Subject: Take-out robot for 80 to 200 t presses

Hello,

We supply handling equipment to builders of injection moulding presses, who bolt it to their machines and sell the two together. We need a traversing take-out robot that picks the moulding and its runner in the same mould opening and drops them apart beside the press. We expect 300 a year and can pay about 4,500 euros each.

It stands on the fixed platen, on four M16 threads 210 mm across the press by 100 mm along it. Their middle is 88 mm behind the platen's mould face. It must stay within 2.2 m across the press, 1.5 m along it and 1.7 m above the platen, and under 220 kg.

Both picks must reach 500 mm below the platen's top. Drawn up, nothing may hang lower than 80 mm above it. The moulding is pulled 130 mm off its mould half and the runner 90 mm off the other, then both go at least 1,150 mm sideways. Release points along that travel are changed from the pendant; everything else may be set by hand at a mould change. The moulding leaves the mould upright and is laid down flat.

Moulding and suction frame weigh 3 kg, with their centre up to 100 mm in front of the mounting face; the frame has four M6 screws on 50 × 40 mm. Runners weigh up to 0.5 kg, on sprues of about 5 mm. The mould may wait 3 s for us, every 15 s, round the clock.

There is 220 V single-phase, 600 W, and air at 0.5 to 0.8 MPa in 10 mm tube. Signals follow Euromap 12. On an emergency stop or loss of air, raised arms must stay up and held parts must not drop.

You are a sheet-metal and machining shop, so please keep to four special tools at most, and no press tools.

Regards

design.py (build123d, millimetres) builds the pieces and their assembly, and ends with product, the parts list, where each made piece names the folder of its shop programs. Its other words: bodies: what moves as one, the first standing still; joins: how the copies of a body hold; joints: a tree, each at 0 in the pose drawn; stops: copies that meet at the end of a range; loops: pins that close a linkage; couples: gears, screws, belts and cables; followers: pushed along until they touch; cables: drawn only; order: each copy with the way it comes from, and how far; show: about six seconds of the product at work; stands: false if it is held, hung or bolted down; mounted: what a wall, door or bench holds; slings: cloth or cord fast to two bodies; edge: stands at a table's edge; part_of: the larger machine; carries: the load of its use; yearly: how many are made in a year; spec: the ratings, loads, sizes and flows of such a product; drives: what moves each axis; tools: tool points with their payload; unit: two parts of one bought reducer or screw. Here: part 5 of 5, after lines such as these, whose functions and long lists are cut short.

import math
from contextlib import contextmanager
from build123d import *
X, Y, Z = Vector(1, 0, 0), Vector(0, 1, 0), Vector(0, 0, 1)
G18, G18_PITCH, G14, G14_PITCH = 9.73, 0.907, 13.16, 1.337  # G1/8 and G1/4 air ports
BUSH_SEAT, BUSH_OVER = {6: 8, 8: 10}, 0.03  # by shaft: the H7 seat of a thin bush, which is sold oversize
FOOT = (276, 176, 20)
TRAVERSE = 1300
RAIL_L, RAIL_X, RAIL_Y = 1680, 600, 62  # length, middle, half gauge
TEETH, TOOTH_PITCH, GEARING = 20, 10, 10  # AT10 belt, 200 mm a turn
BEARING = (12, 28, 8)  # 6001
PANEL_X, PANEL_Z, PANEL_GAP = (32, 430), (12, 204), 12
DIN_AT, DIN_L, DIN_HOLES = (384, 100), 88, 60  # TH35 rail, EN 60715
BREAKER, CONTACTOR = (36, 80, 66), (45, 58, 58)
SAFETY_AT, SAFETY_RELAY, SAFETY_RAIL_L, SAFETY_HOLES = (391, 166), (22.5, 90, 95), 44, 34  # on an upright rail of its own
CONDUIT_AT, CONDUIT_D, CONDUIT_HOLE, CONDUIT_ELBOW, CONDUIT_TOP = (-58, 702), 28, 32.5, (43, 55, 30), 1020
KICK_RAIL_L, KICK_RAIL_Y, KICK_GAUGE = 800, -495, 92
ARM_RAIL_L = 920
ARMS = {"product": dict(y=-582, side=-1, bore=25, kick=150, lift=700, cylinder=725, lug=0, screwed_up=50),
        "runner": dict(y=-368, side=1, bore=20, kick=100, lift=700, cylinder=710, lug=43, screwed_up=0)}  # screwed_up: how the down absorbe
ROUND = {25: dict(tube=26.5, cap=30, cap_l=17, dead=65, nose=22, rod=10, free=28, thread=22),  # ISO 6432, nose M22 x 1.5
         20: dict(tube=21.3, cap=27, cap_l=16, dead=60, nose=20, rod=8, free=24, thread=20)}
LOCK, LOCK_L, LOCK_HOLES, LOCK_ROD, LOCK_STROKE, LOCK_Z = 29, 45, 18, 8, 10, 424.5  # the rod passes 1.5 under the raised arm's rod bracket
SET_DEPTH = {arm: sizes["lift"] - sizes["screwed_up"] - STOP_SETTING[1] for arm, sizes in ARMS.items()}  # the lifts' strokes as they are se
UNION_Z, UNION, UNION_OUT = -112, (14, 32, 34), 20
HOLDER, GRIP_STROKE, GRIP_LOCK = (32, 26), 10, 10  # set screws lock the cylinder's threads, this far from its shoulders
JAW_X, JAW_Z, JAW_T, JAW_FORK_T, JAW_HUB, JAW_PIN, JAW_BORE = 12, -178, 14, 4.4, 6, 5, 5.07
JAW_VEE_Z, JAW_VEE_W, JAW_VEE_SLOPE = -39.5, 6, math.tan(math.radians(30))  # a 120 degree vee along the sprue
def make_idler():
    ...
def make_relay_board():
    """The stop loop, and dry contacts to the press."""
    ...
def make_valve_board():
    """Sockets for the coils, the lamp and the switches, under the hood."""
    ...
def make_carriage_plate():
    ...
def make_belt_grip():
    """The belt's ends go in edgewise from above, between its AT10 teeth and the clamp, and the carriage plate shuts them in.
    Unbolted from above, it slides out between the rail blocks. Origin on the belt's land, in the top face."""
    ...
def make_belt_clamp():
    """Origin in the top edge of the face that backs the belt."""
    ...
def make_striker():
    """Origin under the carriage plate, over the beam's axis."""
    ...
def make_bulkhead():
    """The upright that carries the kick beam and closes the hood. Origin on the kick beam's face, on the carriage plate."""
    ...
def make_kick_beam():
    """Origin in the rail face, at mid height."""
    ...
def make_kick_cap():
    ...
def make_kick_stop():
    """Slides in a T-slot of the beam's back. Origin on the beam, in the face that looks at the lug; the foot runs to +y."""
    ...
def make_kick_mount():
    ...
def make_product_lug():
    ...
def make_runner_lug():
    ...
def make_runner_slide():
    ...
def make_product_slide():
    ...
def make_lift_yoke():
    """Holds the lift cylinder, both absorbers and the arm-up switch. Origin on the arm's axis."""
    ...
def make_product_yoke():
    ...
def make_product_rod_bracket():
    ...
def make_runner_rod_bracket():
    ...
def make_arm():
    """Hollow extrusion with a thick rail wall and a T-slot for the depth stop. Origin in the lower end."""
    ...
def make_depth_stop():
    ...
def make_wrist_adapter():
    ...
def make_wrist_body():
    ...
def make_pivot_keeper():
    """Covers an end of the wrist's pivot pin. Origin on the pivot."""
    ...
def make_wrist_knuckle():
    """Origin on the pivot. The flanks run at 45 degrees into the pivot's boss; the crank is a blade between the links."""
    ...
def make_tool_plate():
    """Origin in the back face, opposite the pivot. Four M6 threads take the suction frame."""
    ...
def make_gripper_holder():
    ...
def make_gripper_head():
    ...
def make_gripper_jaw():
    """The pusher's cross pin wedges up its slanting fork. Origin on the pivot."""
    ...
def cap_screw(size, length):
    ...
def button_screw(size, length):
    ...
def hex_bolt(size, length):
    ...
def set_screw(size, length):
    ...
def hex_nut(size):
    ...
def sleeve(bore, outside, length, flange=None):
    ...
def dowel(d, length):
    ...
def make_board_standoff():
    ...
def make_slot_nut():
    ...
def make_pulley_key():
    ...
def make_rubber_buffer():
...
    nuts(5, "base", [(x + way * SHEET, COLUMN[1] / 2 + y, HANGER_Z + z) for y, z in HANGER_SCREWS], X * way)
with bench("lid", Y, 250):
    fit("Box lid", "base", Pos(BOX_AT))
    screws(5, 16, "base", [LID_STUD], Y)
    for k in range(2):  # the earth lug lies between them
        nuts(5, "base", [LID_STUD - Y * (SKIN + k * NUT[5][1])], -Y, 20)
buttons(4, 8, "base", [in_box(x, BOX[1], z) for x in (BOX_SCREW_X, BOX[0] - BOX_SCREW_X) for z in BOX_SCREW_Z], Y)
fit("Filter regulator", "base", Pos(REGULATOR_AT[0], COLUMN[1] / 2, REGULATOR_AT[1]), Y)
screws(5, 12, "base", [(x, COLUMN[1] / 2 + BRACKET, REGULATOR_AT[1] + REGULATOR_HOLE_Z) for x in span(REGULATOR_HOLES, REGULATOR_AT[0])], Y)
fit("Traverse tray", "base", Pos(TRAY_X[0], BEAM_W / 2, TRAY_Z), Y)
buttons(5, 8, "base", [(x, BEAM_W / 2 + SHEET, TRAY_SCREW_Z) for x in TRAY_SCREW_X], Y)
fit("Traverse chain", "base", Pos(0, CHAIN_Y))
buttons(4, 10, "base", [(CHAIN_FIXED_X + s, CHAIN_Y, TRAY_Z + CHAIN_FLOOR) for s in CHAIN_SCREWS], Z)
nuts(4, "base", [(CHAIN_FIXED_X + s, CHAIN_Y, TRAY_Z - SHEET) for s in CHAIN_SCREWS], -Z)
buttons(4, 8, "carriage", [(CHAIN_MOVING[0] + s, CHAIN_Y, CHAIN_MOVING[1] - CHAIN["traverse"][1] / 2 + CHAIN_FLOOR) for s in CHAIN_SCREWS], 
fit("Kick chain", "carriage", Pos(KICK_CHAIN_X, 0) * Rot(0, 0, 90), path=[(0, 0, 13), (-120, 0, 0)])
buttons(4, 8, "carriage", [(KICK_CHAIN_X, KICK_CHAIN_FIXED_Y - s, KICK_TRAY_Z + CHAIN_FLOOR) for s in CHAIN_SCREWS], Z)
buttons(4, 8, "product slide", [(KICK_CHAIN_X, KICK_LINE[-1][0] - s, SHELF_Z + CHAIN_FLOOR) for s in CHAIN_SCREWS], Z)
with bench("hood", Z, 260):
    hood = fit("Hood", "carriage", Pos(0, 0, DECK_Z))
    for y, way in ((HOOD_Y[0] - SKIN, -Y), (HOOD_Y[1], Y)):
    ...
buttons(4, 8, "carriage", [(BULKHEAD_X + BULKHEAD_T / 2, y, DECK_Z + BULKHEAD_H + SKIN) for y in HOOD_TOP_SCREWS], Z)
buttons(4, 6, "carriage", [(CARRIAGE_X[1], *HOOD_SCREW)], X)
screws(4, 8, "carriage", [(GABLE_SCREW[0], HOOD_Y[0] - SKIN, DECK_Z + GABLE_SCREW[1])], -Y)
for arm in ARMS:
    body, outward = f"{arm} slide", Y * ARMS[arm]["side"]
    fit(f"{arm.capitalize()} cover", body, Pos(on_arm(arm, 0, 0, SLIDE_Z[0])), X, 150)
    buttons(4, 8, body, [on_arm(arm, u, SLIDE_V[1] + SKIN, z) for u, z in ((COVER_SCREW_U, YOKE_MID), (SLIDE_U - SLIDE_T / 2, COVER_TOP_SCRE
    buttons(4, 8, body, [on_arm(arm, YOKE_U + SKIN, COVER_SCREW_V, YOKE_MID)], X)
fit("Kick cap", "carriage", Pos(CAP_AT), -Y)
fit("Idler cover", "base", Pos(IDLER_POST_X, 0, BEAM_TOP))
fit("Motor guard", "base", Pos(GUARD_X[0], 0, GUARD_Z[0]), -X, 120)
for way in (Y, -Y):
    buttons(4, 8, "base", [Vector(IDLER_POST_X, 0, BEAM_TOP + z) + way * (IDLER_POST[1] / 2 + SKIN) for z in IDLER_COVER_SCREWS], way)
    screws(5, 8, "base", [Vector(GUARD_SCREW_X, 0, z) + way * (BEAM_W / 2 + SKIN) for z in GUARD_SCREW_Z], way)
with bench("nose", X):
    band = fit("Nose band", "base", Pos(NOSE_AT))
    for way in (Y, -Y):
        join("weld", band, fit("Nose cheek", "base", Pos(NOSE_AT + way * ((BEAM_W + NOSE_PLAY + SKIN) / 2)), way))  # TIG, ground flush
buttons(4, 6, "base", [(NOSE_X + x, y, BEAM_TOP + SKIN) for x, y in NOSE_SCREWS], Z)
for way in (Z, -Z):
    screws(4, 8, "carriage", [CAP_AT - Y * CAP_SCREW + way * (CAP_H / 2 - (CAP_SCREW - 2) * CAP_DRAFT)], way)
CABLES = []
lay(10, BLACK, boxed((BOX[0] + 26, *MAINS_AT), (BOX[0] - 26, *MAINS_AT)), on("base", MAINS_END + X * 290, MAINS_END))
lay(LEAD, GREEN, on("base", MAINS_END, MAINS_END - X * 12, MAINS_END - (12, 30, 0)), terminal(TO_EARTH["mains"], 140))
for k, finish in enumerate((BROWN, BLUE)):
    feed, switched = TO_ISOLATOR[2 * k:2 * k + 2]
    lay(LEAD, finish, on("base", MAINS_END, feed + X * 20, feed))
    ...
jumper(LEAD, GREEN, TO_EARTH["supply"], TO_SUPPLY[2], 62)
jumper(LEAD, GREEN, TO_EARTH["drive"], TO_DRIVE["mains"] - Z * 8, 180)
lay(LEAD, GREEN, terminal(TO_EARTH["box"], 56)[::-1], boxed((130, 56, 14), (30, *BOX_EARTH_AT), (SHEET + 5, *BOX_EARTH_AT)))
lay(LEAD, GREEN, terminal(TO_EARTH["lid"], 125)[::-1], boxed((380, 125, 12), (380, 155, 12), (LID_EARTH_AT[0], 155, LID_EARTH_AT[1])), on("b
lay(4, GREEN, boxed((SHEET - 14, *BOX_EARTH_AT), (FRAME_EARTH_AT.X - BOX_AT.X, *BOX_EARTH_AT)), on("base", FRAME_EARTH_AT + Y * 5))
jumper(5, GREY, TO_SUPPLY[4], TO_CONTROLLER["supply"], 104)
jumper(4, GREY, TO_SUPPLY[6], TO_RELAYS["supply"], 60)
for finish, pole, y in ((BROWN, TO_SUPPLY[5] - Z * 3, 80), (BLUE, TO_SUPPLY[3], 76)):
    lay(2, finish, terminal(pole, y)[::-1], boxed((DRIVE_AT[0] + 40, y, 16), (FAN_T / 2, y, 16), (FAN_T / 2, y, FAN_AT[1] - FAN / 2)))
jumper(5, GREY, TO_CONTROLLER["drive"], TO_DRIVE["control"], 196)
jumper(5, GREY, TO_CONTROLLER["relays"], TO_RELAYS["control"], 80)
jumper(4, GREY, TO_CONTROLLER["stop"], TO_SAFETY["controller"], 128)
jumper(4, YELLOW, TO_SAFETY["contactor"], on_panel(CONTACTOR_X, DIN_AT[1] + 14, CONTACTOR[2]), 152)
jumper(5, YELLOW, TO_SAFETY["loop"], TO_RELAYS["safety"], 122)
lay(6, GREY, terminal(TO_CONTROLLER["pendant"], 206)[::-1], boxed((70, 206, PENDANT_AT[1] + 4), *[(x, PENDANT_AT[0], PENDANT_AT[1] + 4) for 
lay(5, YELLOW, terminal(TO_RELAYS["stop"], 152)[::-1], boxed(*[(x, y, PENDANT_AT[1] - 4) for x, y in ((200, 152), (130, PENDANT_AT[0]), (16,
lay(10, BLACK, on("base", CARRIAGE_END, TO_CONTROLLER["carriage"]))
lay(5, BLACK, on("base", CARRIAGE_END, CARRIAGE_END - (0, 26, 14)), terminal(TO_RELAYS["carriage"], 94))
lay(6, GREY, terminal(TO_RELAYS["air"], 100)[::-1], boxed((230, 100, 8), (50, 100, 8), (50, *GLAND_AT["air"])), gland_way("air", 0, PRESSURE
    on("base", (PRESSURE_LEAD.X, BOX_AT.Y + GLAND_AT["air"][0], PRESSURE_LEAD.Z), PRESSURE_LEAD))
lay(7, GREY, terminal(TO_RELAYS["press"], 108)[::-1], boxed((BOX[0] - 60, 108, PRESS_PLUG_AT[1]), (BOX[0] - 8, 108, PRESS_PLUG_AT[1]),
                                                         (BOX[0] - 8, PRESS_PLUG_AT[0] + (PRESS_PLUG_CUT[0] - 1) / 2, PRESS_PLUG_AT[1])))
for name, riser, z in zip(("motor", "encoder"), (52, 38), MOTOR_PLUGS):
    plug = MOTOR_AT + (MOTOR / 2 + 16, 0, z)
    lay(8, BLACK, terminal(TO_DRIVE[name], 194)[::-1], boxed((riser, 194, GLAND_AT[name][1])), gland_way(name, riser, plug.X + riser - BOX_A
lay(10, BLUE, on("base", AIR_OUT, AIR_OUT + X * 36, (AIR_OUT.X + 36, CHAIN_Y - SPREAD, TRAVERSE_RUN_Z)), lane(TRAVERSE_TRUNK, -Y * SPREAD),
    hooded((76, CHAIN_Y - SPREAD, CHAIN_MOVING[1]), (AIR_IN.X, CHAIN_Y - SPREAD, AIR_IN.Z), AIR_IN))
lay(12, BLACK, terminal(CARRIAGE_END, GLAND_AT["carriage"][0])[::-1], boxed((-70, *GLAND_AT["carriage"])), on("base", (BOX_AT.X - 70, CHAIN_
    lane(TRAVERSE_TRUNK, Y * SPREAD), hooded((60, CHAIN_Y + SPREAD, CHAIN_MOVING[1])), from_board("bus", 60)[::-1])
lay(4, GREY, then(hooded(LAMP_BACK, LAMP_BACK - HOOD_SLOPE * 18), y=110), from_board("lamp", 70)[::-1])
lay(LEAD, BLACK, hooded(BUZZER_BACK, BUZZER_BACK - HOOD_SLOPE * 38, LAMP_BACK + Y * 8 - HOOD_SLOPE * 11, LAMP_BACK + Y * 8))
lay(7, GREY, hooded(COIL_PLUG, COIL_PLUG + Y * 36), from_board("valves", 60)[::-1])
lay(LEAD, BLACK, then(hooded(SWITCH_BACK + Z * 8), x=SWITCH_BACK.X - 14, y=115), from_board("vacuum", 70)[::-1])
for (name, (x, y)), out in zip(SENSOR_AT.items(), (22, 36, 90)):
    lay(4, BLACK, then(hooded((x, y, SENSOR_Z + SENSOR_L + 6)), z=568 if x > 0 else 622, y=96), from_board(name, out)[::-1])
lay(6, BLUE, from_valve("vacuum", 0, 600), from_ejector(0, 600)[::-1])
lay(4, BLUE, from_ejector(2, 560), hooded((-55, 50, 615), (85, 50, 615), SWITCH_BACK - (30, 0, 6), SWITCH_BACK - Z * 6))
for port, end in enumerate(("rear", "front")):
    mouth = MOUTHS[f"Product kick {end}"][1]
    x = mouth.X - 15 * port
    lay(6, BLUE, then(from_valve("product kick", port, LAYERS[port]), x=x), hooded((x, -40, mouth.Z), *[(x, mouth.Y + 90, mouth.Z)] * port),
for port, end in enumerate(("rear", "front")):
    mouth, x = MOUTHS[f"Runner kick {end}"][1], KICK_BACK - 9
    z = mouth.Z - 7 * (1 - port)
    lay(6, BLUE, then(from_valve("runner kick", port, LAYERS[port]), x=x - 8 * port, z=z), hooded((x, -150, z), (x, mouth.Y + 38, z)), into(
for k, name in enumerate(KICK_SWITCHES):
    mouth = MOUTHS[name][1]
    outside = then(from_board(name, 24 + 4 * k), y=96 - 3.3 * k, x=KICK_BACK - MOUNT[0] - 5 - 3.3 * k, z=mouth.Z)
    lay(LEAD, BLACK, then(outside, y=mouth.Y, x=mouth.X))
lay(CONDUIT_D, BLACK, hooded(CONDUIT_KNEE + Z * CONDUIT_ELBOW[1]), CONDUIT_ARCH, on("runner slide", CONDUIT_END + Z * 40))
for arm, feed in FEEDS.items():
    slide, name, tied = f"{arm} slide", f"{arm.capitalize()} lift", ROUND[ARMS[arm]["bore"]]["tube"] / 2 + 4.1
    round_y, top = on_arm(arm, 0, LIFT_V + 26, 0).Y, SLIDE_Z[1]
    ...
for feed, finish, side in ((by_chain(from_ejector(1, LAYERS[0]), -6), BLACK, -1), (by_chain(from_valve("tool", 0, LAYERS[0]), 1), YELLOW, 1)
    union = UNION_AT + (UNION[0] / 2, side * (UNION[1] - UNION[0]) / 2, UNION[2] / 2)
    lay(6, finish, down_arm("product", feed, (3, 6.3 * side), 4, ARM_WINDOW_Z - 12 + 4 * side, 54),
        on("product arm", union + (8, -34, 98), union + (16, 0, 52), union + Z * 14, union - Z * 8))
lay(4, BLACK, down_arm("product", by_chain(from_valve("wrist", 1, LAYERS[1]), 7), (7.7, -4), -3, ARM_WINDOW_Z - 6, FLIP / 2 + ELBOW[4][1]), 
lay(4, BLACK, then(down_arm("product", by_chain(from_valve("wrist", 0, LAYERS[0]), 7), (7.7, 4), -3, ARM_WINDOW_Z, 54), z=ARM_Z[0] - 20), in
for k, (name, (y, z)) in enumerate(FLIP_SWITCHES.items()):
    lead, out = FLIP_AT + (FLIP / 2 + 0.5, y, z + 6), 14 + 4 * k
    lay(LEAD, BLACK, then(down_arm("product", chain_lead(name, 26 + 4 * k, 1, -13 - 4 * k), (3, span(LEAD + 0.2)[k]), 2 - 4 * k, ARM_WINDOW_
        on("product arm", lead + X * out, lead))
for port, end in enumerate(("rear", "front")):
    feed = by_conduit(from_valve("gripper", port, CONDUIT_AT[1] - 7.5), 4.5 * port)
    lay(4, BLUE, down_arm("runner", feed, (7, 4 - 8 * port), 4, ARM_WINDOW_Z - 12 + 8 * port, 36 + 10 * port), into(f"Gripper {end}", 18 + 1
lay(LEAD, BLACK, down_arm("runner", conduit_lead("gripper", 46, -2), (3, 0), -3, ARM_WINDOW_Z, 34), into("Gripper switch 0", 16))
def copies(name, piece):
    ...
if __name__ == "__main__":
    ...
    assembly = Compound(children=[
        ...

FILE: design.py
        *copies("Gripper jaw", make_gripper_jaw()),  # Gripper jaw
        *copies("Idler", make_idler()),  # Idler
        *copies("Carriage plate", make_carriage_plate()),  # Carriage plate
        *copies("Belt clamp", make_belt_clamp()),  # Belt clamp
        *copies("Striker", make_striker()),  # Striker
        *copies("Bulkhead", make_bulkhead()),  # Bulkhead
        *copies("Kick stop", make_kick_stop()),  # Kick stop
        *copies("Kick mount", make_kick_mount()),  # Kick mount
        *copies("Product lug", make_product_lug()),  # Product lug
        *copies("Runner lug", make_runner_lug()),  # Runner lug
        *copies("Lift yoke", make_lift_yoke()),  # Lift yoke
        *copies("Product yoke", make_product_yoke()),  # Product yoke
        *copies("Depth stop", make_depth_stop()),  # Depth stop
        *copies("Wrist adapter", make_wrist_adapter()),  # Wrist adapter
        *copies("Wrist body", make_wrist_body()),  # Wrist body
        *copies("Tool plate", make_tool_plate()),  # Tool plate
        *copies("Gripper holder", make_gripper_holder()),  # Gripper holder
        *copies("Gripper head", make_gripper_head()),  # Gripper head
        *copies("Product slide", make_product_slide()),  # Product slide
        *copies("Runner slide", make_runner_slide()),  # Runner slide
        *copies("Product rod bracket", make_product_rod_bracket()),  # Product rod bracket
        *copies("Runner rod bracket", make_runner_rod_bracket()),  # Runner rod bracket
        *copies("Wrist knuckle", make_wrist_knuckle()),  # Wrist knuckle
        *copies("Kick beam", make_kick_beam()),  # Kick beam
        *copies("Arm", make_arm()),  # Arm
        *copies("Kick cap", make_kick_cap()),  # Kick cap
        *copies("Relay board", make_relay_board()),  # Relay board
        *copies("Valve board", make_valve_board()),  # Valve board
        *copies("Pivot keeper", make_pivot_keeper()),  # Pivot keeper
        *copies("Rail block 20", rail_block(20)),  # Rail block 20
        *copies("Traverse rail", profile_rail(20, RAIL_L)),  # Traverse rail
        *copies("Kick rail", profile_rail(20, KICK_RAIL_L)),  # Kick rail
        *copies("Rail block 15", rail_block(15)),  # Rail block 15
        *copies("Arm rail", profile_rail(15, ARM_RAIL_L)),  # Arm rail
        *copies("Reducer housing", make_reducer_housing()),  # Reducer housing
        *copies("Reducer output", make_reducer_output()),  # Reducer output
        *copies("Reducer input", make_reducer_input()),  # Reducer input
        *copies("Servo motor", make_servo_motor()),  # Servo motor
        *copies("Servo rotor", make_servo_rotor()),  # Servo rotor
        *copies("Drive pulley", make_drive_pulley()),  # Drive pulley
        *copies("Pulley key", make_pulley_key()),  # Pulley key
        *copies("Pulley washer", sleeve(5.5, 22, 2)),  # Pulley washer
        *copies("Timing belt", make_timing_belt()),  # Timing belt
        *copies("Belt grip", make_belt_grip()),  # Belt grip
        *copies("Idler bearing inner", sleeve(BEARING[0], 17.1, BEARING[2])),  # Idler bearing inner
        *copies("Idler bearing outer", sleeve(17.3, *BEARING[1:])),  # Idler bearing outer
        *copies("Rubber buffer", make_rubber_buffer()),  # Rubber buffer
        *copies("Tension stud", make_tension_stud()),  # Tension stud
        *copies("Product kick cylinder", round_cylinder(*CYLINDERS["Product kick"])),  # Product kick cylinder
        *copies("Product kick rod", round_rod(*CYLINDERS["Product kick"])),  # Product kick rod
        *copies("Product kick switch", reed_switch(CYLINDERS["Product kick"][0])),  # Product kick switch
        *copies("Runner kick cylinder", round_cylinder(*CYLINDERS["Runner kick"])),  # Runner kick cylinder
        *copies("Runner kick rod", round_rod(*CYLINDERS["Runner kick"])),  # Runner kick rod
        *copies("Runner kick switch", reed_switch(CYLINDERS["Runner kick"][0])),  # Runner kick switch
        *copies("Product lift cylinder", round_cylinder(*CYLINDERS["Product lift"])),  # Product lift cylinder
        *copies("Product lift rod", round_rod(*CYLINDERS["Product lift"])),  # Product lift rod
        *copies("Runner lift cylinder", round_cylinder(*CYLINDERS["Runner lift"])),  # Runner lift cylinder
        *copies("Runner lift rod", round_rod(*CYLINDERS["Runner lift"])),  # Runner lift rod
        *copies("Gripper cylinder", round_cylinder(*CYLINDERS["Gripper"], tail=ROUND[20]["nose"])),  # Gripper cylinder
        *copies("Gripper rod", round_rod(*CYLINDERS["Gripper"])),  # Gripper rod
        *copies("Gripper switch", reed_switch(CYLINDERS["Gripper"][0])),  # Gripper switch
        *copies("Floating joint M8", floating_joint(8)),  # Floating joint M8
        *copies("Floating joint M10", floating_joint(10)),  # Floating joint M10
        *copies("Flip cylinder", make_flip_cylinder()),  # Flip cylinder
        *copies("Flip rod", make_flip_rod()),  # Flip rod
        *copies("Flip switch", make_flip_switch()),  # Flip switch
        *copies("Stop screw", make_stop_screw()),  # Stop screw
        *copies("Rod eye", make_rod_eye()),  # Rod eye
        *copies("Lock cylinder", make_lock_cylinder()),  # Lock cylinder
        *copies("Lock rod", make_lock_rod()),  # Lock rod
        *copies("Lock breather", make_lock_breather()),  # Lock breather
        *copies("Absorber M14", absorber(14)),  # Absorber M14
        *copies("Plunger M14", plunger(14)),  # Plunger M14
        *copies("Absorber M20", absorber(20)),  # Absorber M20
        *copies("Plunger M20", plunger(20)),  # Plunger M20
        *copies("Elbow 8", elbow(G18, 8)),  # Elbow 8
        *copies("Elbow 6", elbow(G18, 6)),  # Elbow 6
        *copies("Elbow 4", elbow(G18, 4)),  # Elbow 4
        *copies("Lock elbow", elbow(5, 4)),  # Lock elbow
        *copies("Cable tie 25", cable_tie(25)),  # Cable tie 25
        *copies("Cable tie 20", cable_tie(20)),  # Cable tie 20
        *copies("Valve manifold", make_valve_manifold()),  # Valve manifold
        *copies("Valve", make_valve()),  # Valve
        *copies("Centre valve", make_centre_valve()),  # Centre valve
        *copies("Lock valve", make_valve()),  # Lock valve
        *copies("Valve coils", make_valve_coils()),  # Valve coils
        *copies("Inlet fitting", make_inlet_fitting()),  # Inlet fitting
        *copies("Air branch", make_air_branch()),  # Air branch
        *copies("Port plug", make_port_plug()),  # Port plug
        *copies("Vacuum ejector", make_vacuum_ejector()),  # Vacuum ejector
        *copies("Tool union", make_tool_union()),  # Tool union
        *copies("Filter regulator", make_filter_regulator()),  # Filter regulator
        *copies("Proximity switch", make_proximity_switch()),  # Proximity switch
        *copies("Signal lamp", make_signal_lamp()),  # Signal lamp
        *copies("Lamp lens", make_lamp_lens()),  # Lamp lens
        *copies("Buzzer", make_buzzer()),  # Buzzer
        *copies("Vacuum switch", make_vacuum_switch()),  # Vacuum switch
        *copies("Servo drive", make_servo_drive()),  # Servo drive
        *copies("Power supply", make_power_supply()),  # Power supply
        *copies("Controller", make_controller()),  # Controller
        *copies("DIN rail", din_rail(DIN_L, DIN_HOLES)),  # DIN rail
        *copies("Breaker", rail_device(*BREAKER)),  # Breaker
        *copies("Contactor", rail_device(*CONTACTOR)),  # Contactor
        *copies("Safety rail", din_rail(SAFETY_RAIL_L, SAFETY_HOLES)),  # Safety rail
        *copies("Safety relay", rail_device(*SAFETY_RELAY)),  # Safety relay
        *copies("Isolator", make_isolator()),  # Isolator
        *copies("Isolator shaft", make_isolator_shaft()),  # Isolator shaft
        *copies("Isolator plate", make_isolator_plate()),  # Isolator plate
        *copies("Isolator handle", make_isolator_handle()),  # Isolator handle
        *copies("Earth bar", make_earth_bar()),  # Earth bar
        *copies("Fan", make_fan()),  # Fan
        *copies("Cable gland", gland(20, 25, 12.2, 26)),  # Cable gland
        *copies("Pendant socket", make_pendant_socket()),  # Pendant socket
        *copies("Press socket", make_press_socket()),  # Press socket
        *copies("Conduit elbow", make_conduit_elbow()),  # Conduit elbow
        *copies("Conduit gland", gland(32, 38, CONDUIT_D + 0.2, 40)),  # Conduit gland
        *copies("Traverse chain", make_traverse_chain()),  # Traverse chain
        *copies("Kick chain", make_kick_chain()),  # Kick chain
        *copies("Arm chain", make_arm_chain()),  # Arm chain
        *copies("Nut M3", hex_nut(3)),  # Nut M3
        *copies("Nut M4", hex_nut(4)),  # Nut M4
        *copies("Nut M5", hex_nut(5)),  # Nut M5
        *copies("Nut M8", hex_nut(8)),  # Nut M8
        *copies("Nut M10", hex_nut(10)),  # Nut M10
        *copies("Nut M12", hex_nut(12)),  # Nut M12
        *copies("Nut M14", hex_nut(14)),  # Nut M14
        *copies("Nut M20", hex_nut(20)),  # Nut M20
        *copies("Nut M22", hex_nut(22)),  # Nut M22
        *copies("Nut M32", hex_nut(32)),  # Nut M32
        *copies("Nose nut", hex_nut(22)),  # Nose nut
        *copies("Weld nut", hex_nut(4)),  # Weld nut
        *copies("Union spacer", sleeve(4.3, 12, UNION_OUT)),  # Union spacer
        *copies("Slot nut", make_slot_nut()),  # Slot nut
        *copies("Panel standoff", sleeve(4, 7.1, PANEL_GAP)),  # Panel standoff
        *copies("Board standoff", make_board_standoff()),  # Board standoff
        *copies("Lock bush", sleeve(8.05, BUSH_SEAT[8] + BUSH_OVER, 12)),  # Lock bush
        *copies("Crank bush", sleeve(6.04, BUSH_SEAT[6] + BUSH_OVER, 10)),  # Crank bush
        *copies("Pivot bush", sleeve(8.05, BUSH_SEAT[8] + BUSH_OVER, 10, flange=15)),  # Pivot bush
        *copies("Pin 8x50", dowel(8, 50)),  # Pin 8x50
        *copies("Pin 8x22", dowel(8, 22)),  # Pin 8x22
        *copies("Pin 6x22", dowel(6, 22)),  # Pin 6x22
        *copies("Pin 5x30", dowel(5, 30)),  # Pin 5x30
        *copies("Pin 5x14", dowel(5, 14)),  # Pin 5x14
        *copies("Cap screw M10x30", cap_screw(10, 30)),  # Cap screw M10x30
        *copies("Cap screw M5x20", cap_screw(5, 20)),  # Cap screw M5x20
        *copies("Cap screw M5x12", cap_screw(5, 12)),  # Cap screw M5x12
        *copies("Cap screw M5x16", cap_screw(5, 16)),  # Cap screw M5x16
        *copies("Cap screw M8x25", cap_screw(8, 25)),  # Cap screw M8x25
        *copies("Button screw M4x8", button_screw(4, 8)),  # Button screw M4x8
        *copies("Set screw M4x10", set_screw(4, 10)),  # Set screw M4x10
        *copies("Cap screw M16x45", cap_screw(16, FOOT[2])),  # Cap screw M16x45
        *copies("Cap screw M6x55", cap_screw(6, 55)),  # Cap screw M6x55
        *copies("Cap screw M4x20", cap_screw(4, 20)),  # Cap screw M4x20
        *copies("Cap screw M6x16", cap_screw(6, 16)),  # Cap screw M6x16
        *copies("Cap screw M8x30", cap_screw(8, 30)),  # Cap screw M8x30
        *copies("Cap screw M6x25", cap_screw(6, 25)),  # Cap screw M6x25
        *copies("Cap screw M6x30", cap_screw(6, 30)),  # Cap screw M6x30
        *copies("Hex bolt M6x18", hex_bolt(6, 18)),  # Hex bolt M6x18
        *copies("Cap screw M4x18", cap_screw(4, 18)),  # Cap screw M4x18
        *copies("Cap screw M3x4", cap_screw(3, 4)),  # Cap screw M3x4
        *copies("Cap screw M5x55", cap_screw(5, 55)),  # Cap screw M5x55
        *copies("Cap screw M5x14", cap_screw(5, 14)),  # Cap screw M5x14
        *copies("Button screw M4x12", button_screw(4, 12)),  # Button screw M4x12
        *copies("Button screw M3x8", button_screw(3, 8)),  # Button screw M3x8
        *copies("Cap screw M5x85", cap_screw(5, 85)),  # Cap screw M5x85
        *copies("Cap screw M3x8", cap_screw(3, 8)),  # Cap screw M3x8
        *copies("Cap screw M4x10", cap_screw(4, 10)),  # Cap screw M4x10
        *copies("Cap screw M4x40", cap_screw(4, 40)),  # Cap screw M4x40
        *copies("Cap screw M5x18", cap_screw(5, 18)),  # Cap screw M5x18
        *copies("Set screw M4x8", set_screw(4, 8)),  # Set screw M4x8
        *copies("Set screw M4x16", set_screw(4, 16)),  # Set screw M4x16
        *copies("Cap screw M3x6", cap_screw(3, 6)),  # Cap screw M3x6
        *copies("Cap screw M4x35", cap_screw(4, 35)),  # Cap screw M4x35
        *copies("Cap screw M4x30", cap_screw(4, 30)),  # Cap screw M4x30
        *copies("Cap screw M4x12", cap_screw(4, 12)),  # Cap screw M4x12
        *copies("Cap screw M6x12", cap_screw(6, 12)),  # Cap screw M6x12
        *copies("Tray screw M4x10", button_screw(4, 10)),  # Tray screw M4x10
        *copies("Button screw M4x10", button_screw(4, 10)),  # Button screw M4x10
        *copies("Cap screw M5x8", cap_screw(5, 8)),  # Cap screw M5x8
        *copies("Cap screw M4x8", cap_screw(4, 8)),  # Cap screw M4x8
        *copies("Button screw M4x6", button_screw(4, 6)),  # Button screw M4x6
        *copies("Button screw M4x30", button_screw(4, 30)),  # Button screw M4x30
        *copies("Button screw M5x8", button_screw(5, 8)),  # Button screw M5x8
    ])

product = {
    "name": "Traverse take-out robot, one servo axis and two pneumatic arms",
    "yearly": 300,

    "pieces": PIECES,
    "bodies": BODIES,
    "joins": JOINS,  # screws without a lock nut are set with medium thread locker, which is not listed
    "joints": JOINTS,
    "stops": STOPS,
    "loops": LOOPS,
    "followers": FOLLOWERS,
    "couples": [{"follows": "pulley", "drive": "traverse", "ratio": 360 / (TEETH * TOOTH_PITCH), "between": ["Drive pulley-1", "Belt grip-1"], "belt": "Timing belt-1"},
                {"follows": "idler", "drive": "pulley", "between": ["Idler-1", "Drive pulley-1"], "belt": "Timing belt-1"},
                {"follows": "rotor", "drive": "pulley", "ratio": GEARING, "between": reducer[1:], "unit": True}],
    "slings": [["Traverse chain-1", "base", "carriage"], ["Kick chain-1", "carriage", "product slide"],
               ["Arm chain-1", "runner slide", "runner arm"], ["Arm chain-2", "product slide", "product arm"]],
    "drives": DRIVES,
    "tools": [{"on": "Tool plate-1", "at": tuple(TOOL_AT), "payload_kg": 3},
              {"on": "Gripper head-1", "at": tuple(GRIPPER_AT + Z * (JAW_Z + JAW_VEE_Z)), "payload_kg": 0.5}],
    # Rails
    #   220 V AC, 6 A: mains gland, lockable isolator, two-pole breaker; on to the 24 V supply, and through the contactor to the servo drive.
    #   Earth: mains, supply, drive, box and lid have a terminal each on the earth bar; a strap runs on from the box to the pedestal.
    #   24 V DC, 4.5 A (under 2 A used), never cut by a stop: controller, relay board, safety relay, fan, and through the carriage cable the switches and the alarm.
    #   Valve 24 V, 0.4 A: from a contact of the safety relay, through the relay board and cores of its own in the carriage cable, to the coils only.
    #   Air, 0.49 MPa: lockable shut-off and exhaust valve, filter regulator, soft-start valve, 10 mm tube in the traverse chain, valve manifold.
    # Loads and inputs. The controller's outputs and all switches pull to 0 V.
    #   Servo motor (2.8 A, 8.4 A peak) and its encoder: servo drive, by the two 8 mm cables (4 x 1.0 mm2; 3 screened pairs).
    #   Seventeen pilot coils (42 mA each), lamp and buzzer: controller outputs, through the valve board, the coil rail's cable and the lamp lead.
    #   Home, limit, outside, two arm-up, four kick, two wrist, gripper and vacuum switches: a keyed socket each on the valve board.
    #   Valve board: the 40-core carriage cable in the traverse chain, which forks in the box to the controller and the relay board.
    #   Pressure switch: relay board, by the 6 mm lead; under 0.35 MPa the controller centres the valves, lets the locks shoot and sounds the alarm.
    #   Press (Euromap 12): relay board, by the 7 mm cable to the press socket. The arm-up and outside switches work relays of their own in 'mould area free'.
    # Stop
    #   The pendant's button, the press's emergency stop (pins 1, 9) and its gate (3, 11) lie in series in the safety relay's loop; the button's second contact
    #   stops the press (19, 27). The safety relay drops the contactor and the valve 24 V; the controller only reads it and asks for the reset.
    #   Lifts, kicks and wrist: the centre valves spring to the middle, and their pilot checks shut both sides of each cylinder, so each axis halts where it is.
    #   The checks also hold the arms up when the air fails, fast or slowly, whatever the ejector draws. Their bleed buttons empty the cylinders for service.
    #   Gripper, tool and vacuum: the detented valves stay as they were, so the load is kept.
    #   Locks: their valve vents them on a stop, a power cut or low air, so they are under the raised arms long before these would sink (0.22 MPa).
    # The mains cord ends outside its gland; pendant, press cable, air hose, cable lugs and the ties at the chains' end links are left out
    "cables": CABLES,
    "order": BENCHES[0],
    "show": [{"move": {"product lock": LOCK_STROKE, "runner lock": LOCK_STROKE, "gripper": GRIP_STROKE}, "seconds": 0.3},
             {"move": {f"{arm} lift": SET_DEPTH[arm] for arm in ARMS}, "seconds": 0.7},
             {"move": {f"{arm} kick": ARMS[arm]["kick"] for arm in ARMS}, "seconds": 0.5},
             {"move": {"gripper": 0}, "seconds": 0.2},
             {"move": {"product kick": 0, "runner kick": 0}, "seconds": 0.5},
             {"move": {"product lift": 0, "runner lift": 0}, "seconds": 0.7},
             {"move": {"traverse": TRAVERSE}, "seconds": 1.7},
             # The wrist turns only with the outside switch on and the arm lowered; the arm rises only with the wrist upright.
             {"move": {"product lift": SET_DEPTH["product"], "gripper": GRIP_STROKE}, "seconds": 0.7},
             {"move": {"wrist": 90}, "seconds": 0.7},
             {"move": {"wrist": 0}, "seconds": 0.7},
             {"move": {"product lift": 0, "gripper": 0}, "seconds": 0.7},
             {"move": {"traverse": 0}, "seconds": 1.7}],
    "stands": False,
    "mounted": foot,
    "part_of": "injection moulding machine",
    "edge": [0, -1, FOOT[1] / 2],  # the platen's edge: the arms go down beside it
    "carries": [{"on": ["Tool plate-1"], "newtons": 30}],
    "spec": {"grams": 190000,
             "size": [1950, 1300, 1500], "volts": 220, "watts": 600},
}
